Schools that teach formation flying, and the firms that equip them, buy training craft by the fleet and have each order configured to suit. They need a small folding quadcopter drone. An instructor carries a dozen to a field, opens them by hand, flies several sessions with fresh batteries and packs them away. Students handle them roughly. The craft fly close together, so each must know its place to a few centimetres. It takes orders over the site's 2.4 GHz Wi-Fi and carries lights that can be seen from below.

Some buyers add their own lamp or sensor, which has its own cell. Its bracket takes two M3 screws 20 mm apart, driven from behind into the tail, 20 mm above the ground. Firmware is loaded through USB-C with the craft closed. The buyers' chargers suit 11.4 V packs.

About 3,000 are needed a year. It is a middle-priced product: a fleet multiplies every saving, but a craft that drops out spoils the lesson.

| Need | Target or limit |
|---|---|
| Diagonal between rotors | 335 mm ± 5 |
| Width folded, propellers on | 130 mm at most |
| Height, standing | 150 mm at most |
| Mass with battery, without payload | 850 g at most |
| Payload | 80 g |
| Hover with payload | 21 min, on 90 W |
| Full thrust | at least twice the loaded weight |
| Rough handling | 30 N by hand at a motor, forcing an opened arm further |
| Opening, folding, changing the battery | no tools, no loose parts |
| Battery case | flame class V-0 |
| Weather | dry, 0 to 40 °C |

The designer's answer:

**What the loads come to**

I budget 750 g, so the loaded craft weighs 0.83 × 9.81 = 8.1 N and each rotor holds 2.0 N in hover. Twice the weight asks 4.1 N a rotor; I size for 4.5 N. The hand sets the hinges: 30 N at a front motor, 116 mm out, is 3.5 N m; at a rear motor, 97 mm from a level hinge axis, it is 2.9 N m.

**Folding within 130 mm**

| Choice | Taken | Alternative | Why it loses |
|---|---|---|---|
| Rear arms | roll down and forward under the body | swing level, like the front ones | their 26 mm pods would lie outside the folded front arms, whose beams reach 44 mm from the middle there: 140 mm wide |
| Propeller | 213 mm, folding | 178 mm | hover power grows by 213/178: 69 W at the shafts becomes 83 W, leaving 7 W for all else |
| Holding the front arm | sprung cam | friction disc | 42 N × 0.15 × 3.3 mm gives 0.02 N m a face; 0.11 is needed |
| Battery | its lid is the craft's back | closed hood over it | 60 × 130 × 1.3 mm of extra wall, 11 g |

The front arms sit high and swing back 113°; the rear arms sit low and roll through 172°. Folded, the craft is 115 mm wide over the front pods. The rotors stand 266 mm apart in front and 235 mm behind, 337 mm diagonally.

A helix antenna, 54 mm tall, stands in a tower on the nose. From just under the front blades to its top the tower is 5 mm slimmer on each side, so the propeller tips pass it by 7.9 mm; with straight sides it would be 2.9. The front hinges need that gap, so the propellers can't grow.

**Motors and energy**

A 1,300 rpm/V motor gives 0.0073 N m an ampere. Full thrust takes about 0.06 N m at 9,000 rpm, or 8 A. The motor is rated at 0.05 N m, with 0.085 for seconds, so full thrust is for seconds too. Loaded hover needs about 0.0275 N m at 6,000 rpm: 17 W a rotor, 69 W in all. That leaves 21 W of the 90 for losses and electronics.

Three 3,300 mAh cells hold 11.4 × 3.3 = 37.6 Wh. Hovering 21 minutes at 90 W uses 31.5 Wh, or 84%. Four motors at their 12 A limit and the electronics draw about 49 A. Three 20 A connector blades a pole carry it; the cells' 15 C is 49.5 A, too close for an estimate, so the draw must be measured or the limit lowered.

**Front hinges: a detent that works in flight**

At peak motor torque the rotor turns its arm with 0.085 N m, and its 2.5° cant adds 4.5 × sin 2.5° × 0.116 = 0.023. The spring presses 14 N/mm × 3 mm = 42 N on a ramp that rises 0.75 mm in 11°, which gives 0.16 N m before friction. Each stop comes 3.5° before the groove's bottom, so the spring takes up the play.

The open stop is a steel post on the fixed cam. It touches the arm about 10 mm from the axis, so the hand's 30 N becomes 350 N there. Thrust tips the arm with 0.52 N m; the cam's post below and a pin in the top shell above, 15 mm apart, take 35 N each. A dowel beside each hinge ties shell and frame together.

**Rear hinges: thrust holds them open**

Thrust pushes a rear arm into its open stop, so the detent only carries the arm's weight. A flatter ramp, 0.9 mm in 20°, gives 0.11 N m before friction. The shaft is hollow, 3.4 mm, for five wires.

At 30 N the stop lug takes 2.9 N m / 4.7 mm = 620 N, or 87 MPa in shear. Each bracket ear runs past its screw onto a post, which props the bracket against thrust.

**Propellers that fold, tied across the hub**

Each blade pulls an estimated 130 N at top speed. A metal plate over the hub ties the two pulls together: 130 / (5.5 × 1.2) = 20 MPa at its holes. Two hollow pivots make hub, blades and plate one unit, held by two M2 screws. A spin test must still show that they stay on.

**Materials and processes at 3,000 a year**

| Pieces | Material | Process, and what it asks |
|---|---|---|
| Frame, top shell, hinge covers | PC-ABS | moulded; 1.3 mm shell walls, slides for the rear pivots |
| Tower | ASA | moulded |
| Arms, arm covers, hubs, blades | PA6-GF30 | moulded; an arm is an open channel, closed by a welded strip |
| Battery lid and tub | PC V0 | moulded; welded by a 0.2 mm shear step |
| Legs, pod caps, nose panel | PC | moulded |
| Light guide | clear PC, V-0 at its 1.2 mm | moulded |
| Battery buttons, power key | PBT V0 | moulded |
| Heat plate | A380 | die-cast, then drilled and tapped |
| Cams, pivot brackets, pivot shafts | stainless 420 | metal injection moulded |
| Hinge pins | stainless 303 | turned |
| Hub plates | 5052-H32 | stamped |
| Blade pivots | steel C10C | cold-headed, drilled |
| Boards, leg antennas | FR4 | etched and placed |
| Hinge and latch springs | spring steel | coiled |
| Leg and skid pads, cell foam | EPDM, foam | die-cut |

Moulds serve the many small, repeated plastic pieces. Motors, cells, radio, positioning receiver, helix, springs' wire, connectors and screws are bought.

**Heat, wires and signals**

The motor bridges and the radio sit on gap pads against the finned heat plate, which closes the belly and carries the payload's threads. Motor wires are soldered to the power board, because a plug won't pass the hinges. Each front loom has a bight in the nose for the arm's swing. The Wi-Fi antennas stand in the front legs, away from the boards in the body. A lamp sits under each motor. The USB-C port opens in the left flank.

**Order of assembly, and service**

1. Screw the boards into the frame.
2. Build each arm aside with motor, lamp, and leg or cap.
3. Fit the rear brackets and arms, then cams, springs and clips.
4. Set in the front arms and push their hinge cartridges up from below; solder the wires.
5. Close the belly, glue in the nose panel, then lower the top shell with its tower and screw it down with the hinge covers.
6. Screw on the propellers and click in the pack, which is built and welded aside.

With the pack out, four screws free the top shell; a loop in the receiver's lead lets it be laid aside. Changing an arm means soldering.

**Check against the brief**

What stays open below holds up the release, above all two tests: what roughly handled front hinges give beside the tower, and how the battery's latches wear.

| Target | Verdict |
|---|---|
| Rotor diagonal | met, 337 mm for 335 ± 5 |
| Folded width | met, 115 mm of 130, with the propellers turned along the arms |
| Height | met, 136 mm of 150 |
| Mass | estimated 750 g; to be weighed |
| Payload and its screws | screws met: two M3 threads, 20 mm apart, 20 mm up; flight with 80 g to be tested |
| 21 min on 90 W | to be tested; 21 W is a thin margin for losses, which must be worked out first |
| Thrust | 18 / 8.1 = 2.2 with the load central, less with the payload behind the tail; the rear rotors' share must be worked out, then tested |
| 30 N at a motor | to be tested; see below |
| No tools or loose parts | met; the battery is changed with the front arms open and any blade over the pack turned aside |
| Battery case V-0 | not shown yet: lid, tub, buttons, key, light guide and the socket's housing are of V-0 grades, but the lid's must be rated for its seams, 1.2 − 0.25 = 0.95 mm thick, and for the lower end of its key guide, 0.88 mm; acetal buttons or a plain PC guide would miss it. The PBT latches need a wear test |
| Dry, 0 to 40 °C | to be tested |
| Place to a few centimetres, Wi-Fi, lights | to be tested |
| USB-C with the craft closed | met with the shell closed and the left rear arm open; missed if closed means folded, as the arm then lies in the plug's way. The buyer must say which; the port may have to move |
| 11.4 V chargers | voltage met, 3 × 3.8 V; a lead from them to the pack's blade socket isn't in the model yet |
| Orders configured to suit | open; the buyers must name the options |
| Cost | not costed; must be before release |

Weak spots that stay open:

- Thrust caps the mass at about 835 g, or less with a payload behind the tail, tighter than the brief's limit.
- Under 30 N, one rear bracket screw may be pulled with 30 × 63 / (2 × 5.3) + 2,920 / 14 = about 390 N in its plastic boss. What the boss holds must be worked out, or a metal insert added.
- The gap at the tower depends on tight front hinges; a blade that strikes it can bring the craft down on someone. An arm about 3° past its stop would use up 2.9 mm; 7.9 mm takes about 7°. A test must show that roughly handled hinges give less, before the craft is released.
- The power key may be pressed only with the rotors at rest. In flight the motors are stopped by radio. To keep hands away, the key stands on the pack's midline just ahead of the light guide, about 25 mm outside the circles of both rear propellers; on the left flank it would be about 1 mm from one. A hand is wider than that gap, so a warning must stand by the key; none is in the model yet. The controller refuses to start the motors for 5 s after it is pressed. The key's switch stands between the battery board's screws, clear of wires and gauge lamps, and the board keeps 4.2 × 2.8 mm free for it.
- The motors are open to dust, and the folded craft rests on the rear ones and their propellers; a tray that bears its body must be added.

design.py (build123d, millimetres) builds the pieces and their assembly, and ends with product, the parts list, where each made piece names the folder of its shop programs. Its other words: bodies: what moves as one, the first standing still; joins: how the copies of a body hold; joints: a tree, each at 0 in the pose drawn; after: joints that move first; holds_by: the pair that keeps a setting, or hand, or load; stops: copies that meet at the end of a range; followers: pushed along until they touch; springs: their two ends; cables: drawn only; order: each copy with the way it comes from, and how far; show: about six seconds of the product at work; comes_out: pulls right out; yearly: how many are made in a year; spec: the ratings, loads, sizes and flows of such a product; drives: what moves each axis; tools: tool points with their payload; balances: it walks, flies, swims or balances. Part 1 of 3:

FILE: design.py
"""Folding quadcopter for swarm training. The nose points to -y; +x is the craft's left side."""

import functools
import math

from build123d import *


# ---- Body. A facet is (x, y, z, facing, tilt): a point on it, the way it faces in plan, and how far it looks up.
WALL, CORNER_R = 1.3, 0.7
SHUT_OFF = 3.5  # the edges of a window lean so far where the halves of the mould shut on each other
GATE_RELIEF = 0.6  # room for a gate's vestige in the piece that it faces
BELLY_Z, SHOULDER_Z, SEAM, SEAT, SLOT_TOP = 11, 43, 49, 53.3, 64.8
CROWN_Z, CROWN_R = 76.3, 150
SHOULDER_X, LEDGE_X, PACK_X, HOOD_BACK = 38, 33, 30, -86
DECK_Y, DECK_Z, DECK_SLOPE = -102.8, 71.8, 5
FACE = (0, -128, 66, -90, -27)
BROW = (0, -128, 66, -90, 35)
CHEEK = (SHOULDER_X, -104.5, SEAM, -35, 1.5)
CHEEK_BEVEL = (37.3, -106, 66, -35, 45)
SHOULDER_BACK = (SHOULDER_X, -49, SEAM, 52, 2)
JOWL = (*CHEEK[:4], -15)
FLOOR = (0, 0, BELLY_Z, 0, -90)
STERN = (0, 66, SEAM, 90, -4)
OPEN_TOP, OPEN_BOTTOM = (0, 0, 90, 0, 90), (0, 0, 40, 0, -90)  # where a body runs on past the seam that cuts it
NOSE = [(SHOULDER_X, 0, SEAM, 0, 1.5), CHEEK, BROW, CHEEK_BEVEL, (0, DECK_Y, DECK_Z, -90, 90 - DECK_SLOPE), (37.6, 0, 65.8, 0, 50),
        SHOULDER_BACK, (0, -40.5, SEAM, 90, 2), OPEN_BOTTOM]
LEDGE = [(LEDGE_X, 0, SEAM, 0, 32), (LEDGE_X, 52, SEAM, 18, 32), (*STERN[:4], 4), (0, 0, SEAT, 0, 90), (0, -47, 0, -90, 0), OPEN_BOTTOM]
BELLY = [(24.3, 0, BELLY_Z, 0, -8.5), FLOOR, STERN, (24.3, -41, BELLY_Z, -62, -1), (0, -60, 0, -90, 0), OPEN_TOP]
FLARE = [(LEDGE_X, 0, SEAM, 0, -30), (LEDGE_X, 52, SEAM, 18, -30), STERN, (0, -48, SEAM, -90, -2), (0, 0, 32, 0, -90), OPEN_TOP]
NECK = [(22, 0, BELLY_Z, 0, -4), FLOOR, (0, HOOD_BACK - 7, 0, -90, 0), (0, -30, 0, 90, 0), OPEN_TOP]
SHOULDER = [(SHOULDER_X, 0, SEAM, 0, -2), (0, 0, SHOULDER_Z, 0, -90), (SHOULDER_X, -49, SEAM, 52, -2), (0, HOOD_BACK - 1, 0, -90, 0), (0, -42, 0, 90, 0), OPEN_TOP]
HOOD = [JOWL, (SHOULDER_X, 0, SEAM, 0, -4), (0, HOOD_BACK, SEAM, 90, -1.5), FLOOR, OPEN_TOP]
PAD_T, PAD_R, SKID_PAD_R = 1, 2, 1.5  # rubber under legs and skids
SKID_X, SKID_Y, SKID_L = 19.5, 33, 48
LIP_X, LIP_Y = 30.1, (-36, 5, 28)
NOSE_HOLE_D, NOSE_HOLE = 2, (-81, 57.2)  # static port of the barometer
USB_Y, USB_W, USB_H = 11.7, 9.4, 3.6  # opening for a USB-C plug
USB_RECESS, USB_FLOOR_X = (13, 7), 26.2  # takes a USB-C overmould of 12.35 x 6.5, up to 0.3 from the socket's mouth
SLIT_Y, SLIT_Z, SLIT_L, SLIT_H = -32.5, 20.5, 4.5, 1
PANEL_T, PANEL_SET, PANEL_GAP, GLUE_GAP = 1.5, 0.7, 0.2, 0.08

# ---- Fastenings: thread-forming screws 2 mm across in moulded bosses
BOSS_D, PILOT_D, CLEAR_D, WELL_D, BOSS_DRAFT = 4.4, 1.6, 2.3, 4.3, 0.6
TAIL_SCREW, SHOULDER_SCREW = (17.5, 59), (30, -81)
PLATE_SCREWS = [(12.5, -47.5), (12.5, 49.5)]
POWER_SCREWS, POWER_POSTS, POWER_POST_D = [(13, -57), (10, 55)], [(20.5, 2), (16.3, 37)], 3

# ---- Ultrasonic shear joints: a pilot guides the two pieces, then a step melts until they meet on a ledge. Both are drawn as moulded
WELD_PILOT, WELD_PLAY, WELD_SHEAR = 0.5, 0.05, 0.2
PACK_WELD_H = 0.5  # the height of the step round the battery tub

# ---- Antenna tower
TOWER_W, TOWER_D, TOWER_R, TOWER_H, TOWER_DRAFT = 48.4, 31.6, 6.5, 63.5, 0.6
TOWER_CORE_DRAFT = 1.05
LOBE_R, LOBE_Y, LOBE_BLEND, TOWER_EDGE = 14, -6.8, 8, 2.5
TOWER_BLEND, BLEND_CUT = 3, 0.8  # the foot blends into the deck, cut short of a feather edge
TOWER_WAIST, TOWER_SLIM = 4.5, 5  # from here up, just under the front blades, each side draws in so far
TOWER_SCREWS, GROUND_T = (37, 18), 1.6  # the ground plane is glued into the tower, and screwed to the deck from inside
TOWER_GATE_Y, TOWER_GATE_W = TOWER_D / 2 + 0.9, 6  # under the back of the foot
HELIX_D, HELIX_H, HELIX_Y, SMA_D, SMA_PITCH = 27.5, 54, -2, 6.35, 0.706  # SMA, 1/4-36
RTK_W, RTK_Y, RTK_Z, RTK_HOLES = 30, -84, 60, 25

# ---- Battery
PACK_WALL, PACK_GAP, TUB_Z, TUB_X, TUB_Y = 1.2, 0.3, 44.3, 26, 44.3
TRAY_Z, WELD_LEDGE_X = TUB_Z - PACK_GAP - WALL, PACK_X - 1.7
PACK_SIDE, PACK_FRONT, PACK_CORNER = (PACK_X, 0, SEAT, 0, 5), (0, -64, SEAT, -90, 1), (28.4, -41.5, SEAT, -25, 1)
PACK = [PACK_SIDE, PACK_FRONT, PACK_CORNER, (PACK_X, 34, SEAT, 35, 4), (0, 46.5, SEAT, 90, 2), OPEN_BOTTOM]
TAIL_SLOPE = (PACK_X, 42, 55, 8, 33)
TAIL = [TAIL_SLOPE, PACK_SIDE, (0, 65.5, SEAT, 90, 2), (0, 25, 0, -90, 0), OPEN_BOTTOM]
BAY = [(*facet[:4], -1) for facet in (PACK_FRONT, PACK_CORNER)] + [(50, 0, 0, 0, 0), (0, 0, SEAT + PACK_GAP, 0, -90), (0, 80, 0, 90, 0), OPEN_TOP]
BAY_FLOOR_T, BAY_RIM_R, PACK_CHAMFER = 1.5, 0.8, 0.4  # the chamfer under the pack's nose clears the bay's round corner
LID_GATE_Y, LID_GATE_W = 4, 14  # under the lid's left rim
TUB = [(TUB_X, 0, SEAT, 0, -3), (TUB_X, 32, SEAT, 22, -3), (0, -TUB_Y, SEAT, -90, -3), (0, TUB_Y, SEAT, 90, -3), (0, 0, TUB_Z, 0, -90), (0, 0, SEAT + 4, 0, 90)]
PACK_SEAM_Y, PACK_SEAM_Z, PACK_SEAM_W = 32.3, 55.5, 0.35
GRIP_Y, GRIP_RIBS, GRIP_PITCH, GRIP_W, GRIP_H = 56, 5, 2.4, 1.2, 0.35
GRIP_FOOT = (22.7, 42, 66, 8, 1)  # the ribs run out upright, so that the mould draws
BUTTON_Y, BUTTON_Z, BUTTON_L, BUTTON_H, BUTTON_PROUD = -20.5, 61.7, 23, 8.4, 0.5
# Each button is a lever that hangs on a journal under the lid's roof: its hook moves 1.7, while its face stays in the window.
LATCH_W, LATCH_X, LATCH_T, HOOK_X, HOOK_Z = 8, 24.6, 1.2, 27.4, 49.6
JOURNAL_X, JOURNAL_Z, JOURNAL_D, LATCH_SWING = 26.1, 71.6, 2, 4.5
HOOK_TOP, LATCH_TRAVEL = SEAT - WALL - 0.25, (JOURNAL_Z - HOOK_Z) * math.sin(math.radians(LATCH_SWING))
CRADLE_X, CRADLE_T, CRADLE_L, CRADLE_TOP = LATCH_X - LATCH_TRAVEL, 1.7, BUTTON_L + 6.6, BUTTON_Z + 4
LATCH_SPRING = dict(wire=0.35, outer=3.5, active_coils=5, free_length=9, fitted_length=6)
LATCH_SEAT_X = CRADLE_X - 0.5
KEY_D, KEY_Y, KEY_SEAT_Z, KEY_L = 3.8, 54.5, 62.8, 14.1  # on the midline, away from the rotors; its switch on the battery board is 1.9 high
KEY_FLANGE_D, KEY_FLANGE_T, KEY_IDLE, SWITCH_STROKE = 5.2, 0.7, 0.3, 0.2
GAUGE_Y, GAUGE_LIGHTS, GAUGE_PITCH, GAUGE_W, GAUGE_T = 60.3, 4, 5, 2.8, 1.2
CELL_W, CELL_L, CELL_T, CELL_Y, CELLS, TAB_X = 42, 76, 8, -4, 3, 15  # three cells of size 804276 in series
CELL_Z, CELL_END = TUB_Z + PACK_WALL, CELL_Y + CELL_L / 2
FOAM_W, FOAM_T = 24, 6  # the cells have 4.1 to 5.6 mm under the roof, and swell by 2.4 at most
LINK_W, LINK_T = 7, 0.5  # copper, 14 A/mm2 at 49 A
SENSOR, SENSOR_X = (3.6, 0.5, 6), -6  # film thermistor on the middle cell
BMS_Z, BMS_W, BMS_Y, BMS_SCREW = 58.7, 39.5, (36.5, 62.5), (13, 52)
PLUG_Y, BLADE_PITCH, BLADE_SIZE, BLADE_REACH, SLOT_LEAD = 39.5, 2.5, (0.8, 3), 4.5, 0.7  # blade connector; the bay guides the pack for 4.5 mm before it mates
BLADE_NETS = ["PLUS"] * 3 + ["MINUS"] * 3 + ["DATA"] * 2  # from -x
BLADE_X = [BLADE_PITCH * (k - (len(BLADE_NETS) - 1) / 2) for k in range(len(BLADE_NETS))]
PLUG_W, PLUG_D, PLUG_PIN_D = BLADE_PITCH * len(BLADE_NETS) + 2, 5, 1.5
SOCKET_EAR, SOCKET_EAR_Z, SOCKET_EAR_H = 14, CELL_Z + 0.6, 4

# ---- Boards
POWER_Z, POWER_T, BOARD_T, STRIP_T = 21.4, 1.6, 1.2, 0.8
POWER_TOP = POWER_Z + POWER_T
POWER_OUTLINE = [(17, -61), (17, -42), (20.5, -38.5), (23.2, -38.5), (23.2, 33.4), (21.7, 38), (15, 38), (13.5, 39.5), (13.5, 58.5)]  # left half
PHASE_X, PHASE_PITCH, PHASE_Y = 20.7, 6.6, (-27, 27)  # motor wires; middle pad of the front and the rear channel
LAMP_PADS = [((14.8, -46), (14.8, -48.5)), ((11.5, 44.5), (11.5, 47))]  # front, rear
LINK_Y, RADIO_SOCKET_Y, USB_X, USB_TAB = -43, -57, 25.9, 24.45
MINUS_PAD, PLUS_PAD, TAP_PAD, COMPASS_PADS_Y = (15.5, 41.6), (-16.4, 41.6), (17.8, 37.8), 7
SENSOR_PADS = [(-17.8, 53.4), (-17.8, 51.4)]
FC_W, FC_L, FC_Y, FC_HOLES, DAMPER_H = 36, 42, 1, 20, 7  # 20 x 20 mm M2 controller pattern
FC_Z, FC_SOCKET_X, FC_SOCKET_Y = POWER_TOP + DAMPER_H, (-6.5, 9.5), 4.2 - FC_L / 2
PLATE_W, PLATE_SPAN, PLATE_T, OPENING_W, OPENING_L, OPENING_Y = 34, (-52, 69), 1.5, 29, 86, 1  # heat plate
FINS, FIN_PITCH, FIN_H, FIN_T = 7, 4.4, 3, 1.6
PEDESTAL, PEDESTALS = (4, 12), [(11, -34.5), (11, 27)]  # one under each motor's bridges
MOUNT_X, MOUNT_Z, MOUNT_W, MOUNT_D = 10, 20, 7, 3  # two M3 lugs behind the stern carry the payload
RADIO_W, RADIO_L, RADIO_Y, RADIO_Z, RADIO_HOLES, CAN, THERMAL_T = 26, 44, -4, 15.5, (21, 39), (20, 28, 2.5), 0.8
RADIO_TAPPED, RADIO_DRILLED = 3.7, 4.4
LAMP_W, LAMP_L, LAMP_PAD = 7.6, 9, (-2.6, 3.1)

# ---- Arms. Each stands in the frame of its hinge; its motor is canted about the beam, for more authority in yaw.
BEAM_W, BEAM_H, BEAM_TAPER, BEAM_EDGE = 11.6, 14.2, 0.2, 1.4
BEAM_WALL, COVER_T, REBATE = 1.5, 1.2, 0.55
BEAM_FROM, ROOT_LEAN = 1, 6  # the front beam's root face, in which the channel opens
POD_R, POD_BOTTOM_R, POD_H, POD_FLOOR, CAP_H, RAMP = 12.9, 11.9, 7.5, 1.8, 4, 18
FRONT_HINGE, FRONT_HEADING, FRONT_L, FRONT_CRANK = (31.5, -55.5), -25.8, 116.2, 7.3
FRONT_RIM, FRONT_ROOT_Z, FRONT_SLOPE, FRONT_CANT = 12.2, 7.7, 2.1, -2.5
REAR_HINGE, REAR_AXIS, REAR_HEADING, REAR_L, REAR_CRANK = (30.5, 45, 38.5), -24, 41.3, 107, 7
REAR_RIM, REAR_SLOPE, REAR_CANT = 9.2, 5.2, 4
EYE_R, EYE_H, BARREL_R, BARREL_L = 6.5, 15.3, 7.7, 8.8
LEG_W, LEG_D, LEG_R, LEG_TAPER, LEG_TOP, LEG_LEAN, LEG_TWIST = 13, 10, 3, 1.7, (1.9, 0, -15), (2, 12.5), 18
LEG_WALL, ANTENNA_SPAN = 1.5, (-1, -42.5)
CAP_BOWL, LEG_BOWL = [(10.6, -CAP_H)], [(10.3, -6), (7.6, -9.5)]  # radius and depth under the pod

# ---- Hinges: a spring presses a nosed cam into the V-grooves of a fixed one; each stop comes a little before a groove's bottom. Cams, keys and journals are greased.
CAM_D, CAM_T, NOSE_ARC, NOSE_CLEAR = 8.8, 2.2, 8, 0.2
FRONT_RAMP, REAR_RAMP = [(0.75, 11), (1.65, 54)], [(0.9, 20)]
FRONT_LOBES, FRONT_LEAD, REAR_LOBES, REAR_LEAD = 3, 3.5, 2, 4
FRONT_FOLD, REAR_FOLD = 360 / FRONT_LOBES - 2 * FRONT_LEAD, 360 / REAR_LOBES - 2 * REAR_LEAD
HINGE_SPRING = dict(wire=1.1, outer=8.6, active_coils=2.5, free_length=10.2, fitted_length=7.2)  # ends ground: solid at 5, and 5.8 long on the crest
SHELF_T, FLANGE_T, FRONT_PLATEAU, POST_D, CAM_KEY_W, CAM_KEY_R = 1.5, 1.5, 3.1, 8.97, 1.9, 5.3
KEY_MOUTH_W, KEY_MOUTH_H = 3.1, 2.2  # the keyways' lead-in winds a relaxed cartridge up as it is pushed home
PIN_D, PIN_GROOVE, COLLAR_T, CLIP_T = 3, 2.3, 0.8, 0.6  # groove for a DIN 6799 2.3 clip
LEVER_ANGLE, LEVER_L, CAM_BOSS_H = -58, 21, 5.3  # the fixed cam's lever, from the open arm
STOP_R, STOP_W, STOP_D, STOP_H = 15.25, 5.4, 3.4, 8  # the front arm's steel stop on that lever
# Frame and top shell carry a front arm together: beside each hinge a dowel of the shell stands in a boss of the frame, and a rib braces the pin's upper bearing.
DOWEL, DOWEL_D, DOWEL_L, DOWEL_PLAY, DOWEL_LEAD = (23.5, -49), 3, 4, 0.06, 0.4
DOWEL_BOSS_D, DOWEL_BOSS_Z, PIN_RIB_T, PIN_RIB_L = 5.4, SEAT - BAY_FLOOR_T - 0.4, 0.9, 11
POCKET = [(25.7, -84.4), (36.6, -84.4), (36.6, -52), (34.6, -50.2), (25.7, -50.2)]  # under the shoulder
HINGE_COVER_T, HINGE_COVER_LAP = 1.1, 0.3
COVER_GATE, COVER_GATE_W = (POCKET[0][0] - HINGE_COVER_LAP, SHOULDER_SCREW[1] + 5), 2  # on the cover's inner edge
SHAFT_D, SHAFT_BORE, SHAFT_GROOVE, SHAFT_L, SHAFT_FLANGE_D, SHAFT_FLANGE_T = 6, 3.4, 5, 17.2, 15, 1.9  # groove and land for a DIN 6799 5 clip
KEYWAY_W, KEYWAY_R, SHIM_D, SHIM_T = 1.6, 2.3, 10, 0.5
SHAFT_SCREW_R, LUG_R, LUG_ARC, LUG_L, SHAFT_CLIP_T = 4.9, 3.9, 60, 2.2, 0.7
BRACKET_D, BRACKET_BORE, REAR_PLATEAU, EAR_AT, EAR_T = 11, 6.02, 4.6, (-6, 7), 2.4
HEEL_X, HEEL_D = -11.3, 3  # each ear runs on past its screw and bears on a post, so that thrust cannot rock the bracket on its two screws
DOG_R, DOG_L = 4, 2.4
PIVOT_GAP = 0.4

# ---- Motors and propellers, from the rim of the pod
BELL_D, BELL_Z, BELL_TOP, MOTOR_SHAFT_D = 24, 0.5, 11.5, 3
MOTOR_SEAT, MOTOR_BASE_T, MOTOR_HOLES = POD_FLOOR - POD_H, 3.5, (12, 16)  # M2 on the 12 x 16 mm cross pattern
STATOR_D, STATOR_H, STATOR_Z, TEETH, MAGNETS, TUBE_D, BEARING_Z = 20, 7, 0.3, 12, 14, 8.6, (-4.4, 4.6)
HUB_D, HUB_H, ROOT_D, ROOT_T, PIVOT_R = 22, 8, 8.6, 4.3, 7.5
HUB_VENT = 1.1  # the slot under the hub's cap, through which the bell throws out its cooling air
HUB_PLATE_L, HUB_PLATE_W, HUB_PLATE_T = 2 * PIVOT_R + ROOT_D, ROOT_D, 1.2
# A propeller is a riveted unit. Its two hollow pivots are pressed into the hub and set in the plate, which ties the blades' pulls together; an M2 screw through each
# clamps its flange on a boss of the bell. At 130 N a blade the seat bears 43 MPa, and half the moment that would lift it.
PIVOT_D, PIVOT_BORE, PIVOT_FLANGE_T, SPIGOT_D, SET_HEAD_D, SET_HEAD_H = 4, 2.2, 1.2, 3.1, 4.4, 0.3
BELL_BOSS_D, BELL_BOSS_H = 5.6, 2
WAVE_D, WAVE_T, WAVE_FREE, WAVE_GAP = 7.5, 0.1, 0.6, 0.3  # a spring washer under each blade presses with 2 N
HUB_PLATE_Z = BELL_TOP + HUB_H + WAVE_GAP + ROOT_T
BLADE_FOLD = (-111, 111)
ROTOR_CLOCK = (52.5, 126, 141, 46)  # where each hub's bar points: left front, right front, left rear, right rear
EDGE_BEVEL_L, EDGE_BEVEL_H = 0.7, 0.25  # the mould fills no wall under 0.8, so a short bevel takes the trailing edge down to 0.3
# Sections of the clockwise blade: radius, leading edge (y, z), trailing edge (y, z), thickness, thickness ahead of the bevel, camber
BLADE = [(9.3, -3.7, 0, 3.7, 0, 4, 3.4, 0), (14, -4.4, 0.2, 4, -0.2, 3.7, 2.4, 0), (20, -6.3, 0.9, 5, -1.2, 2.9, 1.1, 0.2),
         (26, -8.3, 1.7, 7.6, -2.8, 2.3, 0.9, 0.5), (32, -10.2, 2.3, 10.4, -4.5, 2, 0.8, 0.8), (37, -11, 2.5, 12, -5.3, 1.8, 0.8, 1),
         (43, -10.5, 2.3, 11.8, -5.1, 1.7, 0.8, 1), (52, -9.4, 1.7, 11.1, -4.3, 1.6, 0.8, 1), (62, -8.3, 1.2, 10.3, -3.3, 1.5, 0.8, 0.9),
         (72, -7.3, 0.9, 9.4, -2.4, 1.4, 0.8, 0.8), (82, -6.3, 0.7, 8.5, -1.7, 1.3, 0.8, 0.7), (89, -5.3, 0.6, 7.9, -1.2, 1.2, 0.8, 0.6),
         (94, -2.9, 0.3, 7.9, -1, 1.1, 0.8, 0.4), (99, 0.6, 0, 8.7, -0.9, 1.1, 0.8, 0.3), (103, 3.5, -0.3, 9.8, -0.9, 1, 0.8, 0.2),
         (105, 5.1, -0.5, 9.9, -0.9, 1, 0.8, 0.1), (106, 6.6, -0.6, 9.2, -0.8, 1, 0.8, 0.1)]
MIN3 = (Align.CENTER, Align.CENTER, Align.MIN)
MAX3 = (Align.CENTER, Align.CENTER, Align.MAX)


def tan(degrees):
    return math.tan(math.radians(degrees))


def way(facing, tilt=0):
    facing, tilt = math.radians(facing), math.radians(tilt)
    return Vector(math.cos(facing) * math.cos(tilt), math.sin(facing) * math.cos(tilt), math.sin(tilt))


def block(x0, x1, y0, y1, z0, z1):
    return Solid.make_box(x1 - x0, y1 - y0, z1 - z0, Plane((x0, y0, z0)))


def above(z):
    return block(-400, 400, -400, 400, z, z + 400)


def below(z):
    return block(-400, 400, -400, 400, z - 400, z)


def faceted(facets, inset=0.0, edge=0.0, crown=False, twin=(-1, 1)):
    """The body inside the facets and their twins on the other side, set in by inset, its edges rounded; crown bounds it by the back's arc."""
    depth = inset + edge
    body = Solid.make_cylinder(CROWN_R - depth, 400, Plane((0, -200, CROWN_Z - CROWN_R), x_dir=(0, 0, -1), z_dir=(0, 1, 0))) if crown else block(-300, 300, -300, 300, -300, 300)
    for x, y, z, facing, tilt in facets:
        out = way(facing, tilt)
        for a, b in [(1, 1), twin][:1 + (abs(out.X * (twin[0] - 1) + out.Y * (twin[1] - 1)) > 1e-6)]:
            normal = Vector(a * out.X, b * out.Y, out.Z)
            body = body.split(Plane(Vector(a * x, b * y, z) - normal * depth, z_dir=normal), Keep.BOTTOM)
    return body.offset_3d([], edge) if edge else body


def peg(d, root, tip, draft=BOSS_DRAFT):
    """A boss or a core pin along z, d across at its tip and wider toward its root."""
    grown = d / 2 + abs(tip - root) * tan(draft)
    return Solid.make_cone(grown, d / 2, abs(tip - root), Plane((0, 0, root), z_dir=(0, 0, tip - root)))


def rod(d, start, end):
    return Solid.make_cylinder(d / 2, (Vector(end) - Vector(start)).length, Plane(start, z_dir=Vector(end) - Vector(start)))


def pilot(mouth, depth, d=PILOT_D):
    """The hole for a thread-forming screw, with its lead-in; a negative depth goes down."""
    return rod(d, (0, 0, mouth), (0, 0, mouth + depth)) + peg(d, mouth, mouth + math.copysign(0.3, depth), 45)


def sector(r0, r1, arc):
    """A ring's sector about +x."""
    inner, outer = ([way(a) * r for a in (-arc / 2, 0, arc / 2)] for r in (r0, r1))
    return Face(Wire([Edge.make_three_point_arc(*inner), Edge.make_line(inner[2], outer[2]), Edge.make_three_point_arc(*outer[::-1]), Edge.make_line(outer[0], inner[0])]))


def pairs(*points):
    return [(side * x, y) for x, y in points for side in (1, -1)]


def grid(width, length, y=0):
    return pairs((width / 2, y - length / 2), (width / 2, y + length / 2))


def flip(v):
    return Vector(-v.X, v.Y, v.Z)


def both(place):
    """A place on the left side, and its twin on the right."""
    plane = Plane(place)
    return [place, Plane(flip(plane.origin), flip(plane.x_dir), flip(plane.z_dir)).location]


def and_twin(shape):
    return [shape, shape.mirror(Plane.YZ)]


def at(place, x=0, y=0, z=0):
    return (place * Pos(x, y, z)).position


def cam_lift(ramp, lead):
    """How far a nose stands up its ramp, lead degrees from the groove's bottom."""
    rise, turn = ramp[0]
    return rise * lead / turn + 0.01


# ---- Frames
UPSIDE_DOWN, Z_TO_X = Rot(180, 0, 0), Rot(0, 90, 0)
TOWER = Pos(0, DECK_Y, DECK_Z) * Rot(DECK_SLOPE, 0, 0)
PANEL = Plane(FACE[:3], x_dir=(1, 0, 0), z_dir=way(*FACE[3:])).location
FRONT = Pos(*FRONT_HINGE, SEAM) * Rot(0, 0, FRONT_HEADING)
FRONT_BEAM = Pos(0, -FRONT_CRANK, FRONT_ROOT_Z) * Rot(0, -FRONT_SLOPE, 0)
FRONT_POD = Pos(FRONT_L, -FRONT_CRANK, FRONT_RIM)
FRONT_MOTOR = FRONT_POD * Rot(FRONT_CANT, 0, 0)
LEG = Pos(*LEG_TOP) * Rot(*LEG_LEAN, LEG_TWIST)
LEVER = FRONT * Rot(0, 0, LEVER_ANGLE)
CAM_SCREW = tuple(at(LEVER, LEVER_L))[:2]
CAM_TURN = LEVER_ANGLE + FRONT_LEAD + 360 / FRONT_LOBES
FRONT_CAM_Z = FRONT_PLATEAU + NOSE_CLEAR + cam_lift(FRONT_RAMP, FRONT_LEAD)
COLLAR_Z = FRONT_CAM_Z + CAM_T + HINGE_SPRING["fitted_length"]
FLANGE_Z = -SHELF_T - FLANGE_T
REAR = Pos(*REAR_HINGE) * Rot(0, 0, REAR_AXIS)
REAR_ROOT = Pos(REAR_CRANK, 0, 0) * Rot(0, 0, REAR_HEADING - REAR_AXIS)
REAR_BEAM = REAR_ROOT * Rot(0, -REAR_SLOPE, 0)
REAR_POD = REAR_ROOT * Pos(REAR_L, 0, REAR_RIM)
REAR_MOTOR = REAR_POD * Rot(REAR_CANT, 0, 0)
SHAFT_TURN = Rot(REAR_FOLD / 2, 0, 0)
INBOARD = Plane((0, 0, 0), x_dir=(0, 1, 0), z_dir=(-1, 0, 0)).location
REAR_CAM_Z = REAR_PLATEAU + NOSE_CLEAR + cam_lift(REAR_RAMP, REAR_LEAD)
SHAFT_CLIP_Z = REAR_CAM_Z + CAM_T + HINGE_SPRING["fitted_length"] + SHIM_T
EARS = [at(REAR, EAR_AT[0], side * EAR_AT[1]) for side in (1, -1)]
PIVOT_FACE = (*at(REAR, -PIVOT_GAP), REAR_AXIS, -0.7)
WEDGE = [PIVOT_FACE, (LEDGE_X, 0, SEAM, 0, -1), (LEDGE_X, 52, SEAM, 18, -1), STERN, (LEDGE_X, 0, 31, 0, -45), (0, 30, 0, -90, 0), (0, 0, 18, 0, -90), OPEN_TOP]
BUTTRESS = [PIVOT_FACE, (35, 56, 42, 20, 40), (35, 56, 33, 20, -45), (35, 56.5, 40, 48, -1), (0, 48, 0, -90, 0), (0, 62, 0, 90, 0), (0, 0, 24, 0, -90), (0, 0, 48, 0, 90)]
MOTORS = [*both(FRONT * FRONT_MOTOR), *both(REAR * REAR_MOTOR)]
ROTORS = [m * Rot(0, 0, clock - math.degrees(math.atan2(Plane(m).x_dir.Y, Plane(m).x_dir.X))) for m, clock in zip(MOTORS, ROTOR_CLOCK)]
PIVOTS = [[r * Rot(0, 0, turn) * Pos(PIVOT_R, 0, 0) for turn in (0, 180)] for r in ROTORS]
BUTTONS = both(Pos(0, BUTTON_Y, 0))
KEY = Pos(0, KEY_Y, KEY_SEAT_Z)
SWITCH = Pos(0, KEY_Y, BMS_Z + BOARD_T)
SLOT_FRONT, SLOT_BACK = (*at(FRONT, 0, -FRONT_CRANK - BEAM_W / 2 - 0.3, SLOT_TOP - SEAM), FRONT_HEADING - 90, SHUT_OFF), (LEDGE_X, 0, SEAM, 180, 1)


# ---- Frame and top shell
@functools.cache
def frame_skin(inset=0.0):
    edge = 0 if inset else 2
    hood = faceted([FACE, *HOOD], inset, edge)
    return faceted(BELLY, inset, edge).fuse(faceted(FLARE, inset), faceted(WEDGE, inset)).fuse(faceted(NECK, inset, edge), hood).clean()


@functools.cache
def frame_room():
    """The inside of the frame; it runs out through the nose, where the panel sits."""
    room = faceted(BELLY, WALL, CORNER_R).fuse(faceted(FLARE, WALL), faceted(WEDGE, WALL)).fuse(faceted(NECK, WALL, CORNER_R), faceted(HOOD, WALL, CORNER_R))
    behind_pivot = faceted([PIVOT_FACE, (0, REAR_HINGE[1] - 13, 0, -90, 0)], WALL)
    y = REAR_HINGE[1]
    round_barrel = faceted([(0, y - 9.5, REAR_HINGE[2], -90, 1), (0, y - 9.5, 42, -90, 44), (0, y + 4, SEAM, 90, 1), (0, 0, SEAM - 0.8, 0, 90), FLOOR])
    return (room - (round_barrel - behind_pivot)).clean()


def hinge_pocket_plan(grow):
    with BuildSketch() as plan:
        Polygon(*POCKET, align=None)
        fillet(plan.vertices(), 1.5)
        if grow:
            offset(amount=grow)
    return plan.sketch


def cam_plan(grow=0.0, key_w=CAM_KEY_W):
    """A sliding cam of the front hinge with its two keys."""
    with BuildSketch() as plan:
        Circle(CAM_KEY_R + grow)
        Rectangle(3 * CAM_KEY_R, key_w, mode=Mode.INTERSECT)
        Circle(CAM_D / 2 + grow)
    return plan.sketch


def arm_stop(grow=0.0):
    """In the lever's frame: a post with two flats, one for a left arm to lie against and one for a right."""
    facets = [(STOP_R, 0, 0, 90 - LEVER_ANGLE, 1), (0, STOP_W / 2, 0, 90, 1), (STOP_R + STOP_D, 0, 0, 0, 1), (0, 0, STOP_H, 0, 90), (0, 0, FLANGE_Z - 1, 0, -90)]
    foot = [(STOP_R, 0, 0.4 - SHELF_T, 90 - LEVER_ANGLE, 45), (0, STOP_W / 2 - 0.1, 0, 90, 0), (STOP_R + 2, 0, 0, 0, 0), (0, 0, 0.4 - SHELF_T, 0, 90), facets[-1]]
    return (faceted(facets, -grow, 0.4 + grow, twin=(1, -1)) + faceted(foot, -grow, twin=(1, -1))) & above(-SHELF_T)


def pivot_recess():
    """Room for the rear arm's barrel; it opens toward the tail, so that a slide can leave it sideways."""
    with BuildPart() as recess:
        with BuildSketch(Plane.YZ.offset(-2)):
            Circle(BARREL_R + 0.4)
        with BuildSketch(Plane.YZ.offset(8)), Locations((2.5, 0)):
            Ellipse(BARREL_R + 3.2, BARREL_R + 1.2)
        loft(ruled=True)
    return REAR * recess.part - faceted([PIVOT_FACE])


def pivot_hole():
    centre = at(REAR, -PIVOT_GAP - WALL / 2)
    return rod(BRACKET_D + 0.3, centre - (8, 0, 0), centre + (8, 0, 0)) - faceted([PIVOT_FACE], WALL + 0.01)


def pivot_rib(top):
    """In the rear hinge's frame: it runs from a boss of the bracket to the wall, and up the wall beside the hole."""
    sides = [(0, 0.6, 0, 90, 0.5), (0, 0, -40, 0, -90), (-PIVOT_GAP - 0.6, 0, 0, 0, 0)]
    under_ear = faceted([*sides, (EAR_AT[0], 0, 0, 180, 0), (0, 0, -EAR_T / 2 - 0.2, 0, 90)], twin=(1, -1))
    return under_ear + faceted([*sides, (-3.1, 0, 0, 180, 0.5), (0, 0, top - REAR_HINGE[2], 0, 90)], twin=(1, -1))


def heel_post():
    """In the rear hinge's frame: the post under the end of an ear, and the web that ties it to the boss."""
    floor, seat = BELLY_Z - REAR_HINGE[2], -EAR_T / 2
    web = [(0, 0.6, 0, 90, 0.5), (EAR_AT[0], 0, 0, 0, 0), (HEEL_X, 0, 0, 180, 0), (0, 0, floor, 0, -90), (0, 0, seat - 0.2, 0, 90)]
    return Pos(HEEL_X, 0) * peg(HEEL_D, floor, seat) + faceted(web, twin=(1, -1))


def flank_ports():
    with BuildPart() as ports:
        with BuildSketch(Plane.YZ.offset(23.5)):
            with Locations((USB_Y, POWER_TOP + 1.6)):
                SlotOverall(USB_W, USB_H)
            with Locations((SLIT_Y, SLIT_Z)):
                SlotOverall(SLIT_L, SLIT_H)
        extrude(amount=6)
        with BuildSketch(Plane.YZ.offset(USB_FLOOR_X)), Locations((USB_Y, POWER_TOP + 1.6)):
            RectangleRounded(*USB_RECESS, 2)
        extrude(amount=3, taper=-2)
    return ports.part


def usb_backing():
    """It keeps the wall's thickness behind the recess."""
    width, height = USB_RECESS
    return Pos(0, USB_Y) * faceted([(USB_FLOOR_X - 1.2, 0, POWER_TOP + 1.6, 180, 0.5), (0, width / 2 + WALL, 0, 90, 0.5), (30, 0, 0, 0, 0), (0, 0, POWER_TOP + 1.6 + height / 2 + WALL, 0, 90), FLOOR], twin=(1, -1))


def dowel_cone(d, top, tip):
    """It is d across at the mouth of the boss, so that dowel and hole have the same play all along their draft."""
    return peg(d - 2 * (DOWEL_BOSS_Z - tip) * tan(BOSS_DRAFT), top, tip)


def dowel_hole():
    return dowel_cone(DOWEL_D + DOWEL_PLAY, DOWEL_BOSS_Z, SHOULDER_Z + SHELF_T) + peg(DOWEL_D, DOWEL_BOSS_Z, DOWEL_BOSS_Z - DOWEL_LEAD, 45)


@functools.cache
def make_frame():
    power_bosses, ears = pairs(*POWER_SCREWS), pairs(*((e.X, e.Y) for e in EARS))
    ear_z = REAR_HINGE[2] - EAR_T / 2
    with BuildPart() as inside:
        for places, top in ((pairs(*PLATE_SCREWS), BELLY_Z + 6.5), (power_bosses, POWER_Z), (ears, ear_z), (pairs(TAIL_SCREW), SEAM)):
            with Locations(*places):
                add(peg(BOSS_D - 0.2, BELLY_Z, top))
        with Locations(*pairs(*POWER_POSTS)):
            add(peg(POWER_POST_D, BELLY_Z, POWER_Z))
        with Locations(*pairs(DOWEL)):
            add(peg(DOWEL_BOSS_D, BELLY_Z, DOWEL_BOSS_Z))
        # ribs tie the tall bosses to the walls
        for side, top in ((1, SEAM - 0.2), (-1, TRAY_Z - 0.3)):
            add(and_twin(REAR * Pos(0, side * (EAR_AT[1] + 0.9)) * pivot_rib(top)))
            add(and_twin(REAR * Pos(0, side * EAR_AT[1]) * heel_post()))
        for x, y in pairs(TAIL_SCREW):
            add(Pos(x, y) * faceted([(0.5, 0, SEAM, 0, 0.5), (0, 8, 0, 90, 0), (0, 0, 0, -90, 0), (0, 0, SEAM - 1, 0, 90), FLOOR]))
        add(usb_backing())
        add(frame_skin(0.5), mode=Mode.INTERSECT)
    with BuildPart() as frame:
        add([frame_skin(), faceted(SHOULDER), faceted(BUTTRESS)])
        add(above(SEAM), mode=Mode.SUBTRACT)
        with BuildSketch(Plane.XY.offset(PAD_T)), Locations(*pairs((SKID_X, SKID_Y))):
            SlotOverall(SKID_L, 3.4, rotation=90)
        extrude(amount=BELLY_Z - PAD_T + 0.5, taper=-3)
        add(frame_room(), mode=Mode.SUBTRACT)
        add(inside.part)
        with Locations(*pairs(CAM_SCREW)):
            add(peg(BOSS_D - 0.2, SEAM - 1, SEAM + CAM_BOSS_H))
        with Locations(*pairs(DOWEL)):
            add(peg(DOWEL_BOSS_D, SEAM - 1, DOWEL_BOSS_Z))
            add(dowel_hole(), mode=Mode.SUBTRACT)
        # skids are cored from inside, and the belly opens for the heat plate
        with BuildSketch(Plane.XY.offset(BELLY_Z + WALL)), Locations(*pairs((SKID_X, SKID_Y - 10))):
            SlotOverall(SKID_L - 30, 1.9, rotation=90)
        extrude(amount=-7, taper=2, mode=Mode.SUBTRACT)
        with BuildSketch(Plane.XY.offset(BELLY_Z)), Locations((0, OPENING_Y)):
            RectangleRounded(OPENING_W, OPENING_L, 3)
        extrude(amount=WALL, mode=Mode.SUBTRACT)
        # front hinges: a pocket from below, a step for its cover with a notch at the gate, and holes in the shelf for cam and stop
        pocket = extrude(Pos(0, 0, SHOULDER_Z) * hinge_pocket_plan(0), SEAM - SHELF_T - SHOULDER_Z, taper=1, mode=Mode.PRIVATE)
        step = extrude(Pos(0, 0, SHOULDER_Z) * hinge_pocket_plan(HINGE_COVER_LAP + 0.1), HINGE_COVER_T, mode=Mode.PRIVATE)
        keyhole = extrude(FRONT * Rot(0, 0, CAM_TURN) * cam_plan(0.16, KEY_MOUTH_W), -SHELF_T, mode=Mode.PRIVATE)
        notch = Pos(*COVER_GATE, SHOULDER_Z) * pad(2 * GATE_RELIEF, COVER_GATE_W + 2, HINGE_COVER_T, 0.4)
        for cut in (pocket, step, notch, keyhole, LEVER * arm_stop(0.12)):
            add(and_twin(cut), mode=Mode.SUBTRACT)
        # rear hinges: a round recess for the barrel, and a hole for the bracket
        for cut in (and_twin(pivot_recess()), and_twin(pivot_hole()), flank_ports()):
            add(cut, mode=Mode.SUBTRACT)
        for places, mouth, depth in ((pairs(*PLATE_SCREWS), BELLY_Z, 5.5), (power_bosses, POWER_Z, -5.5), (ears, ear_z, -6.5), (pairs(TAIL_SCREW), SEAM, -5.5),
                                     (pairs(CAM_SCREW), SEAM - SHELF_T, 5.5)):
            with Locations(*places):
                add(pilot(mouth, depth), mode=Mode.SUBTRACT)
        with Locations(*pairs(SHOULDER_SCREW)):
            add(rod(CLEAR_D, (0, 0, SHOULDER_Z), (0, 0, SEAM)), mode=Mode.SUBTRACT)
    return frame.part


def tub_body(inset=0.0):
    return faceted(TUB, inset, PACK_WALL + CORNER_R - inset)


def blended(tub, z, radius):
    """What hangs of a tub under z, with the fillet that blends it into a flange there."""
    with BuildPart() as body:
        add([tub & below(z), block(-50, 50, -80, 80, z, z + 1)])
        fillet(body.faces().filter_by(Plane.XY).sort_by(Axis.Z)[1].inner_wires()[0].edges(), radius)
    return body.part


@functools.cache
def top_room():
    """The inside of the top shell, with round corners: ahead of the battery bay, beside it and under its seat. It runs out through the nose."""
    front, corner = ((*(Vector(x, y, z) + way(facing, tilt) * (PACK_GAP - 0.1)), facing + 180, -tilt) for x, y, z, facing, tilt in BAY[:2])
    ceiling = (0, 0, SEAT - BAY_FLOOR_T + WALL, 0, 90)
    with BuildPart() as room:
        for wall, start in ((front, -8), (corner, 5)):
            add(faceted([*NOSE, wall, (start, 0, 0, 180, 0)], WALL, CORNER_R, crown=True, twin=(1, 1)))
        split(bisect_by=Plane.YZ)
        mirror(about=Plane.YZ)
        add(faceted([*NOSE, ceiling], WALL, CORNER_R))
        add(faceted([*LEDGE[:3], ceiling, (0, -52, 0, -90, 0), OPEN_BOTTOM], WALL, CORNER_R))
    return room.part


def arm_slot():
    """What the left front arm sweeps under the shoulder."""
    sweep = faceted([SLOT_FRONT, (0, -38, 0, 90, 0), (45, 0, 0, 0, 0), SLOT_BACK, (0, 0, SLOT_TOP, 0, 90), OPEN_BOTTOM], twin=(1, 1))
    return sweep + Pos(*FRONT_HINGE) * peg(2 * EYE_R + 0.5, 40, SLOT_TOP, 0.5)


def seat_relief():
    """A shallow pocket that the pack's left rim covers."""
    sides = [(PACK_X, 0, SEAT, 0, -3), (TUB_X, 0, 0, 180, 0), (0, LID_GATE_W / 2 + 1, SEAT, 90, -3)]
    return Pos(0, LID_GATE_Y) * faceted([*sides, (0, 0, SEAT - GATE_RELIEF, 0, -90), OPEN_TOP], twin=(1, -1))


def deck_relief(wall=0.0):
    """A shallow pocket that the back of the tower's foot covers; with a wall, the pad behind it."""
    sides = [(0, TOWER_GATE_Y, 0, 90, -10), (0, TOWER_D / 2 - WALL - 1, 0, -90, -10), (TOWER_GATE_W / 2 + 1, 0, 0, 0, -10)]
    return TOWER * faceted([*sides, (0, 0, -GATE_RELIEF, 0, -90), (0, 0, 0.1, 0, 90)], -wall)


def hook_window():
    return Pos(0, BUTTON_Y) * faceted([(TUB_X - 0.3, 0, SEAT, 180, 3), (29, 0, 0, 0, 0), (0, LATCH_W / 2 + 0.8, SEAT, 90, 3), (0, 0, SEAT - WALL, 0, 90), OPEN_BOTTOM], twin=(1, -1))


def pin_rib():
    """Above the arm, it runs from the hinge pin's upper bearing square to the wall of the battery bay."""
    sides = [(0, PIN_RIB_T / 2, SLOT_TOP, 90, -0.5), (0, 0, 0, 0, 0), (-PIN_RIB_L, 0, 0, 180, 0), (0, 0, SLOT_TOP, 0, -90), OPEN_TOP]
    return Pos(*FRONT_HINGE) * Rot(0, 0, PACK_CORNER[3]) * faceted(sides, twin=(1, -1))


def dowel():
    """It hangs under the floor of the battery bay."""
    pin = dowel_cone(DOWEL_D, SEAT - BAY_FLOOR_T / 2, SEAT - BAY_FLOOR_T - DOWEL_L)
    return pin.chamfer(DOWEL_LEAD, None, [pin.edges().sort_by(Axis.Z)[0]])


@functools.cache
def make_top_shell():
    with BuildPart() as inside:
        with Locations(*pairs(SHOULDER_SCREW)):
            add(peg(BOSS_D, 80, SEAM))
        with Locations(*grid(RTK_HOLES, RTK_HOLES, RTK_Y)):
            add(peg(BOSS_D - 0.2, 80, RTK_Z + POWER_T))
        with Locations(*pairs(FRONT_HINGE)):  # upper bearing of the hinge pin
            add(peg(PIN_D + 2.8, 80, SEAM + EYE_H + 0.15))
        add(and_twin(pin_rib()))
        with Locations(*pairs(TAIL_SCREW)):
            add(peg(WELL_D + 2.4, SEAT, SEAM))
        add(deck_relief(1))
        add(faceted(NOSE, 0.5, crown=True) + faceted(LEDGE, 0.5), mode=Mode.INTERSECT)
    with BuildPart() as shell:
        add([faceted([FACE, *NOSE], edge=1.5, crown=True), faceted(LEDGE)])
        add([below(SEAM), top_room(), *and_twin(arm_slot())], mode=Mode.SUBTRACT)
        add([blended(tub_body(-PACK_GAP - WALL), SEAT - BAY_FLOOR_T, CORNER_R) & below(SEAT - BAY_FLOOR_T), inside.part])
        # dowels and lips locate the shell in the frame
        with Locations(*pairs(DOWEL)):
            add(dowel())
        with BuildSketch(Plane.XY.offset(SEAT - WALL)), Locations(*pairs(*((LIP_X, y) for y in LIP_Y))):
            Rectangle(1.2, 10)
        extrude(amount=WALL + SEAM - SEAT - 1.2, taper=1)
        add(faceted(BAY, -PACK_GAP, CORNER_R), mode=Mode.SUBTRACT)
        add([blended(tub_body(-PACK_GAP), SEAT, BAY_RIM_R) & below(SEAT), *and_twin(hook_window())], mode=Mode.SUBTRACT)
        # reliefs under the gates of the battery lid and the tower
        add([seat_relief(), deck_relief()], mode=Mode.SUBTRACT)
        with BuildSketch(Plane.XY.offset(TRAY_Z)), Locations((0, PLUG_Y)):  # locates the nose of the battery plug
            Rectangle(PLUG_W + 0.3, PLUG_D + 0.3)
        extrude(amount=WALL + CORNER_R, mode=Mode.SUBTRACT)
        # the deck opens under the tower
        with BuildSketch(Plane.XY.offset(DECK_Z - 3)):
            with Locations((0, DECK_Y + 0.5)):
                RectangleRounded(18, 19, 3)
            with Locations(*[(p.X, p.Y) for x, y in grid(*TOWER_SCREWS) for p in [at(TOWER, x, y, -WALL / 2)]]):
                Circle(CLEAR_D / 2 + 0.05)
        extrude(amount=6, mode=Mode.SUBTRACT)
        with Locations(*pairs(TAIL_SCREW)):
            add([peg(WELL_D, SEAT, SEAM + WALL), rod(CLEAR_D, (0, 0, SEAM), (0, 0, SEAT))], mode=Mode.SUBTRACT)
        with Locations(*pairs(FRONT_HINGE)):
            add(pilot(SEAM + EYE_H + 0.15, 3, PIN_D + 0.04), mode=Mode.SUBTRACT)
        for places, mouth, depth in ((pairs(SHOULDER_SCREW), SEAM, 6), (grid(RTK_HOLES, RTK_HOLES, RTK_Y), RTK_Z + POWER_T, 7.5)):
            with Locations(*places):
                add(pilot(mouth, depth), mode=Mode.SUBTRACT)
        add(and_twin(rod(NOSE_HOLE_D, (SHOULDER_X - 2.5, *NOSE_HOLE), (SHOULDER_X + 1, *NOSE_HOLE))), mode=Mode.SUBTRACT)
    return shell.part


@functools.cache
def make_nose_panel():
    """It fills the nose a little behind the rim: glued into the frame, and clear of the top shell."""
    with BuildPart() as panel:
        add(PANEL.inverse() * faceted([CHEEK, JOWL, BROW, CHEEK_BEVEL, FLOOR, (0, -60, 0, 90, 0)], WALL + GLUE_GAP, CORNER_R))
        add(PANEL.inverse() * faceted([CHEEK, BROW, CHEEK_BEVEL, (0, -60, 0, 90, 0), (0, 0, 0, 0, -90)], WALL + PANEL_GAP, CORNER_R), mode=Mode.INTERSECT)
        add([above(-PANEL_SET), below(-PANEL_SET - PANEL_T)], mode=Mode.SUBTRACT)
    return panel.part


@functools.cache
def make_hinge_cover():
    x, y = SHOULDER_SCREW
    with BuildPart() as cover:
        extrude(Pos(0, 0, SHOULDER_Z) * hinge_pocket_plan(HINGE_COVER_LAP), HINGE_COVER_T)
        with Locations((x, y)):
            add(peg(WELL_D + 1.9, SHOULDER_Z + 0.5, SEAM - SHELF_T))
            add([peg(WELL_D - 0.2, SHOULDER_Z, SEAM - SHELF_T - 1.2), rod(CLEAR_D, (0, 0, SHOULDER_Z), (0, 0, SEAM))], mode=Mode.SUBTRACT)
    return cover.part


def mirrored(part, plane=Plane.XZ):
    with BuildPart() as twin:
        add(mirror(part, plane, mode=Mode.PRIVATE))
    return twin.part

def make_left_hinge_cover():
    return make_hinge_cover()


def make_right_hinge_cover():
    return mirrored(make_hinge_cover(), Plane.YZ)


@functools.cache
def heat_plate_casting():
    """Built with its seat on the belly at z = 0."""
    front, back = PLATE_SPAN
    lug = [(0, STERN[1] + 0.25, SEAM - BELLY_Z, -90, 4), (0, back - 0.1, 0, 90, 1), (MOUNT_W / 2, 0, MOUNT_Z - BELLY_Z, 0, 2), (0, 0, MOUNT_Z - BELLY_Z + MOUNT_W / 2, 0, 90), (0, 0, -3, 0, -90)]
    with BuildPart() as plate:
        with BuildSketch(), Locations((0, (front + back) / 2)):
            RectangleRounded(PLATE_W, back - front, 3)
        extrude(amount=-PLATE_T, taper=3)
        with BuildSketch(Plane.XY.offset(-PLATE_T)), Locations((0, OPENING_Y)), GridLocations(FIN_PITCH, 0, FINS, 1):
            SlotOverall(OPENING_L, FIN_T, rotation=90)
        extrude(amount=-FIN_H, taper=4)
        with BuildSketch(), Locations((0, RADIO_Y)):
            RectangleRounded(CAN[0], CAN[1], 2)
        extrude(amount=RADIO_Z - CAN[2] - THERMAL_T - BELLY_Z, taper=5)
        with Locations(*grid(*RADIO_HOLES, RADIO_Y)):
            add(peg(BOSS_D, 0, RADIO_Z - BELLY_Z, 3))
        with BuildSketch(Plane.XY.offset(POWER_Z - THERMAL_T - BELLY_Z)), Locations(*pairs(*PEDESTALS)):
            RectangleRounded(*PEDESTAL, 1)
        extrude(amount=BELLY_Z + THERMAL_T - POWER_Z, taper=-1.5)
        fillet([edge for z in (0, -PLATE_T) for face in plate.faces().filter_by(Plane.XY) if abs(face.center().Z - z) < 0.01 for wire in face.inner_wires() for edge in wire.edges()], 0.6)
        with Locations(*pairs((MOUNT_X, 0))):
            add(faceted(lug, edge=1) & above(0))
        with Locations(*pairs(*PLATE_SCREWS)):
            Cylinder(1.25, PLATE_T, align=MAX3, mode=Mode.SUBTRACT)
    return plate.part


def mount_holes():
    """Mouth and far end of each M3 hole, in the heat plate's frame."""
    return [[(x, y, MOUNT_Z - BELLY_Z) for y in (PLATE_SPAN[1] - 0.2, STERN[1] - 2)] for x in (MOUNT_X, -MOUNT_X)]


@functools.cache
def make_heat_plate():
    with BuildPart() as plate:
        add(heat_plate_casting())
        with Locations(*[(x, y, RADIO_Z - BELLY_Z) for x, y in grid(*RADIO_HOLES, RADIO_Y)]):
            Hole(0.8, RADIO_DRILLED)
            Hole(1, RADIO_TAPPED)  # M2
        add([rod(MOUNT_D, *ends) for ends in mount_holes()], mode=Mode.SUBTRACT)
    return plate.part


def make_skid_pad():
    return pad(3.2, SKID_L - 2, PAD_T, SKID_PAD_R)


# ---- Antenna tower
def tower_plan(inset=0.0, slim=0.0):
    with BuildSketch() as plan:
        RectangleRounded(TOWER_W - 2 * (inset + slim), TOWER_D - 2 * inset, TOWER_R - 0.4 * slim - inset)
        with Locations((0, LOBE_Y)):
            Circle(LOBE_R - inset)
        fillet([v for v in plan.vertices() if abs(v.Y + TOWER_D / 2 - inset) < 1e-3 and abs(v.X) < LOBE_R], LOBE_BLEND + inset)
    return plan.sketch


def tower_body(inset):
    draft, foot = (TOWER_CORE_DRAFT, 0) if inset else (TOWER_DRAFT, -BLEND_CUT)
    waist = TOWER_WAIST - inset * tan(22.5)  # keeps the wall's thickness along the sloping shoulder
    rows = [(foot, 0), (waist, 0), (waist + TOWER_SLIM, TOWER_SLIM), (TOWER_H - inset, TOWER_SLIM)]
    with BuildPart() as body:
        loft([Pos(0, 0, z) * tower_plan(inset + z * tan(draft), slim) for z, slim in rows], ruled=True)
    return body.part


@functools.cache
def make_tower():
    with BuildPart() as tower:
        add(tower_body(0))
        fillet(tower.edges().group_by(Axis.Z)[-1], TOWER_EDGE)
        with Locations((0, 0, -BLEND_CUT)):
            Box(2 * TOWER_W, 2 * TOWER_D, WALL, align=MAX3)
        fillet(tower.faces().filter_by(Plane.XY).sort_by(Axis.Z)[1].inner_wires()[0].edges(), TOWER_BLEND)
        add(below(0), mode=Mode.SUBTRACT)
        room = tower_body(WALL).solid()
        add(room.fillet(TOWER_EDGE - WALL, room.edges().group_by(Axis.Z)[-1]), mode=Mode.SUBTRACT)
    return tower.part


def board(plan, thickness, holes):
    """A bare circuit board; holes are (x, y, diameter)."""
    with BuildPart() as bare:
        extrude(plan, thickness, dir=(0, 0, 1))
        for x, y, d in holes:
            with Locations((x, y)):
                Hole(d / 2)
    return bare.part


def board_plan(points, radius):
    with BuildSketch() as plan:
        Polygon(*points, align=None)
        fillet(plan.vertices(), radius)
    return plan.sketch


def whole(half):
    return half + [(-x, y) for x, y in reversed(half)]


def make_compass_board():
    """The helix's ground plane, which also carries the compass, far from the power leads."""
    return board(tower_plan(WALL + 0.12), GROUND_T, [(0, HELIX_Y, 6.5), *[(x, y, 3) for x, y in grid(*TOWER_SCREWS)]])


def make_solder_nut():
    """WA-SMSI M2, 2 high; its pilot stands in a hole of 3."""
    with BuildPart() as nut:
        Cylinder(4.35 / 2, 2, align=MIN3)
        Cylinder(1.4, 1.4, align=MAX3)
        Hole(1)
    return nut.part


def make_helix():
    with BuildPart() as helix:
        Cylinder(HELIX_D / 2, HELIX_H, align=MIN3)
        fillet(helix.edges().sort_by(Axis.Z)[-1], 5)
        Cylinder(SMA_D / 2, 6, align=MIN3, mode=Mode.SUBTRACT)
    return helix.part


def hexagon(across_flats):
    with BuildSketch() as plan:
        RegularPolygon(across_flats / 2, 6, major_radius=False)
    return plan.sketch


def make_sma_jack():
    with BuildPart() as jack:
        extrude(hexagon(8), -2)
        Cylinder(SMA_D / 2, 8.5, align=MIN3)
        Cylinder(1.6, 6, align=MAX3)
    return jack.part


def make_sma_nut():
    with BuildPart() as nut:
        extrude(hexagon(8), 1.8)
        Hole(SMA_D / 2)
    return nut.part


def make_rtk_receiver():
    with BuildPart() as receiver:
        with BuildSketch():
            RectangleRounded(RTK_W, RTK_W, 2)
            with Locations(*grid(RTK_HOLES, RTK_HOLES)):
                Circle(1.1, mode=Mode.SUBTRACT)
        extrude(amount=POWER_T)
        Box(17, 17, 2.6, align=MAX3)
        with Locations((0, RTK_W / 2 - 2.5)):  # six-pin socket to the controller
            Box(10.8, 4.5, 4.2, align=MAX3)
        with Locations((0, 2.5 - RTK_W / 2)):  # U.FL
            Cylinder(1.3, 2.2, align=MAX3)
        with Locations((0, 0, POWER_T)):  # four-pin socket for the compass
            Box(6, 4.3, 3, align=MIN3)
    return receiver.part


# ---- Battery
@functools.cache
def pack_body(inset=0.0):
    edge = 0.5 if inset else 1.3
    return (faceted(PACK, inset, edge, crown=True) + faceted(TAIL, inset, edge, crown=True)).clean()


def nose_chamfer():
    """What is taken off the lower edge of the pack's nose."""
    top = SEAT + PACK_CHAMFER
    slopes = [(*(Vector(x, y, top) - way(facing) * PACK_CHAMFER * tan(tilt)), facing, -45) for x, y, _, facing, tilt in (PACK_FRONT, PACK_CORNER)]
    return block(-50, 50, -90, 0, SEAT - 1, top) - faceted(slopes)


def button_plan(grow):
    with BuildSketch(Plane.YZ) as plan, Locations((0, BUTTON_Z)):
        RectangleRounded(BUTTON_L + 2 * grow, BUTTON_H + 2 * grow, 1.5 + grow)
    return plan.sketch


def button_window():
    with BuildPart() as window:
        for drop in (0, 0.25):  # the button's lower edge dips as it swings
            extrude(Pos(25, BUTTON_Y, -drop) * button_plan(0.15), 7)
    return window.part


def gauge_places():
    return [(GAUGE_PITCH * (k - (GAUGE_LIGHTS - 1) / 2), GAUGE_Y) for k in range(GAUGE_LIGHTS)]


def flank_seam():
    """A fine V-groove up the pack's flank, ahead of its tail."""
    tilt = PACK_SIDE[-1]
    with BuildPart() as seam:
        with BuildSketch(Plane.XY.offset(PACK_SEAM_Z)), Locations((PACK_X - (PACK_SEAM_Z - SEAT) * tan(tilt), PACK_SEAM_Y)):
            Rectangle(PACK_SEAM_W, PACK_SEAM_W, rotation=45)
        extrude(amount=CROWN_Z - PACK_SEAM_Z, dir=way(0, 90 + tilt))
    return seam.part


@functools.cache
def make_battery_lid():
    with BuildPart() as inside:
        # the ledges on which the tub's rim lands, and the power key's guide
        add(and_twin(faceted([(WELD_LEDGE_X, 0, SEAT + PACK_WALL, 180, -0.5), (0, 0, SEAT + PACK_WALL, 0, -90), (0, 0, BUTTON_Z, 0, 90)], twin=(1, -1))))
        add(Pos(0, KEY_Y) * peg(KEY_FLANGE_D + 0.6, CROWN_Z, KEY_SEAT_Z))
        add(pack_body(0.5), mode=Mode.INTERSECT)
    with BuildPart() as grip:
        with BuildSketch(Plane.XY.offset(GRIP_FOOT[2])), Locations(*pairs((18.5, GRIP_Y))), GridLocations(0, GRIP_PITCH, 1, GRIP_RIBS):
            Rectangle(8, GRIP_W)
        extrude(amount=8.2)
        add(faceted([TAIL_SLOPE], -GRIP_H) - faceted([TAIL_SLOPE], 0.4), mode=Mode.INTERSECT)
        add(faceted([GRIP_FOOT]), mode=Mode.INTERSECT)
    with BuildPart() as lid:
        add(pack_body())
        add([below(SEAT), pack_body(PACK_WALL)], mode=Mode.SUBTRACT)
        add([inside.part, grip.part])
        add(nose_chamfer(), mode=Mode.SUBTRACT)
        add(and_twin(button_window()) + and_twin(flank_seam()), mode=Mode.SUBTRACT)
        add(Pos(0, KEY_Y) * peg(KEY_D, KEY_SEAT_Z, KEY_SEAT_Z + KEY_L, 0.5), mode=Mode.SUBTRACT)
        with BuildSketch(Plane.XY.offset(CROWN_Z)), Locations(*gauge_places()):
            Rectangle(GAUGE_W + 2 * GLUE_GAP, GAUGE_T + 2 * GLUE_GAP)
        extrude(amount=-2, mode=Mode.SUBTRACT)
    return lid.part


def latch_notch():
    return Pos(0, BUTTON_Y) * faceted([(CRADLE_X, 0, 0, 180, 0), (HOOK_X + 0.2, 0, 0, 0, 0), (0, LATCH_W / 2 + 0.15, HOOK_Z, 90, -SHUT_OFF), (0, 0, HOOK_Z - 0.3, 0, -90), (0, 0, SEAT + 2, 0, 90)], twin=(1, -1))


@functools.cache
def make_battery_tub():
    with BuildPart() as tub:
        for gap, height in ((WELD_PLAY, PACK_WALL), (-WELD_SHEAR, PACK_WELD_H)):  # the rim's pilot and its shear step
            add(pack_body(PACK_WALL + gap) & block(-50, 50, -80, 80, SEAT, SEAT + height))
        add(blended(tub_body(), SEAT, PACK_WALL / 2) & below(SEAT))
        add(blended(tub_body(PACK_WALL), SEAT + PACK_WALL, 1.5 * PACK_WALL), mode=Mode.SUBTRACT)
        add(and_twin(latch_notch()), mode=Mode.SUBTRACT)
        # two walls cradle the cells, seat the latch springs and stop the buttons
        with BuildSketch(Plane.XY.offset(CELL_Z)), Locations(*pairs((CRADLE_X - CRADLE_T / 2, BUTTON_Y))):
            Rectangle(CRADLE_T + 0.04, CRADLE_L)
        extrude(amount=CRADLE_TOP - CELL_Z, taper=0.5)
        for side in (1, -1):
            add(and_twin(Pos(0, BUTTON_Y + side * (CRADLE_L / 2 - 0.85)) * cradle_cheek() & (tub_body(0.5) + above(SEAT + 0.5))))
        add(and_twin(spring_seat()), mode=Mode.SUBTRACT)
        # the board stands on two bosses; the socket is screwed to two pads on the floor, which take the force of mating
        with Locations(*pairs(BMS_SCREW)):
            add(peg(BOSS_D - 0.2, SEAT + PACK_WALL, BMS_Z))
            add(pilot(BMS_Z, -4.4), mode=Mode.SUBTRACT)
        with Locations(*pairs((SOCKET_EAR, PLUG_Y))):
            add(peg(BOSS_D, CELL_Z - 0.3, SOCKET_EAR_Z))
        with Locations(*[Pos(x, y, TUB_Z) * UPSIDE_DOWN for x, y in pairs((SOCKET_EAR, PLUG_Y))]):
            CounterSinkHole(0.95, 1.8, SOCKET_EAR_Z - TUB_Z, counter_sink_angle=90)
        with BuildSketch(Plane.XY.offset(TUB_Z)), Locations((0, PLUG_Y)):
            Rectangle(PLUG_W + 0.3, PLUG_D + 0.3)
        extrude(amount=PACK_WALL + CORNER_R, mode=Mode.SUBTRACT)
    return tub.part
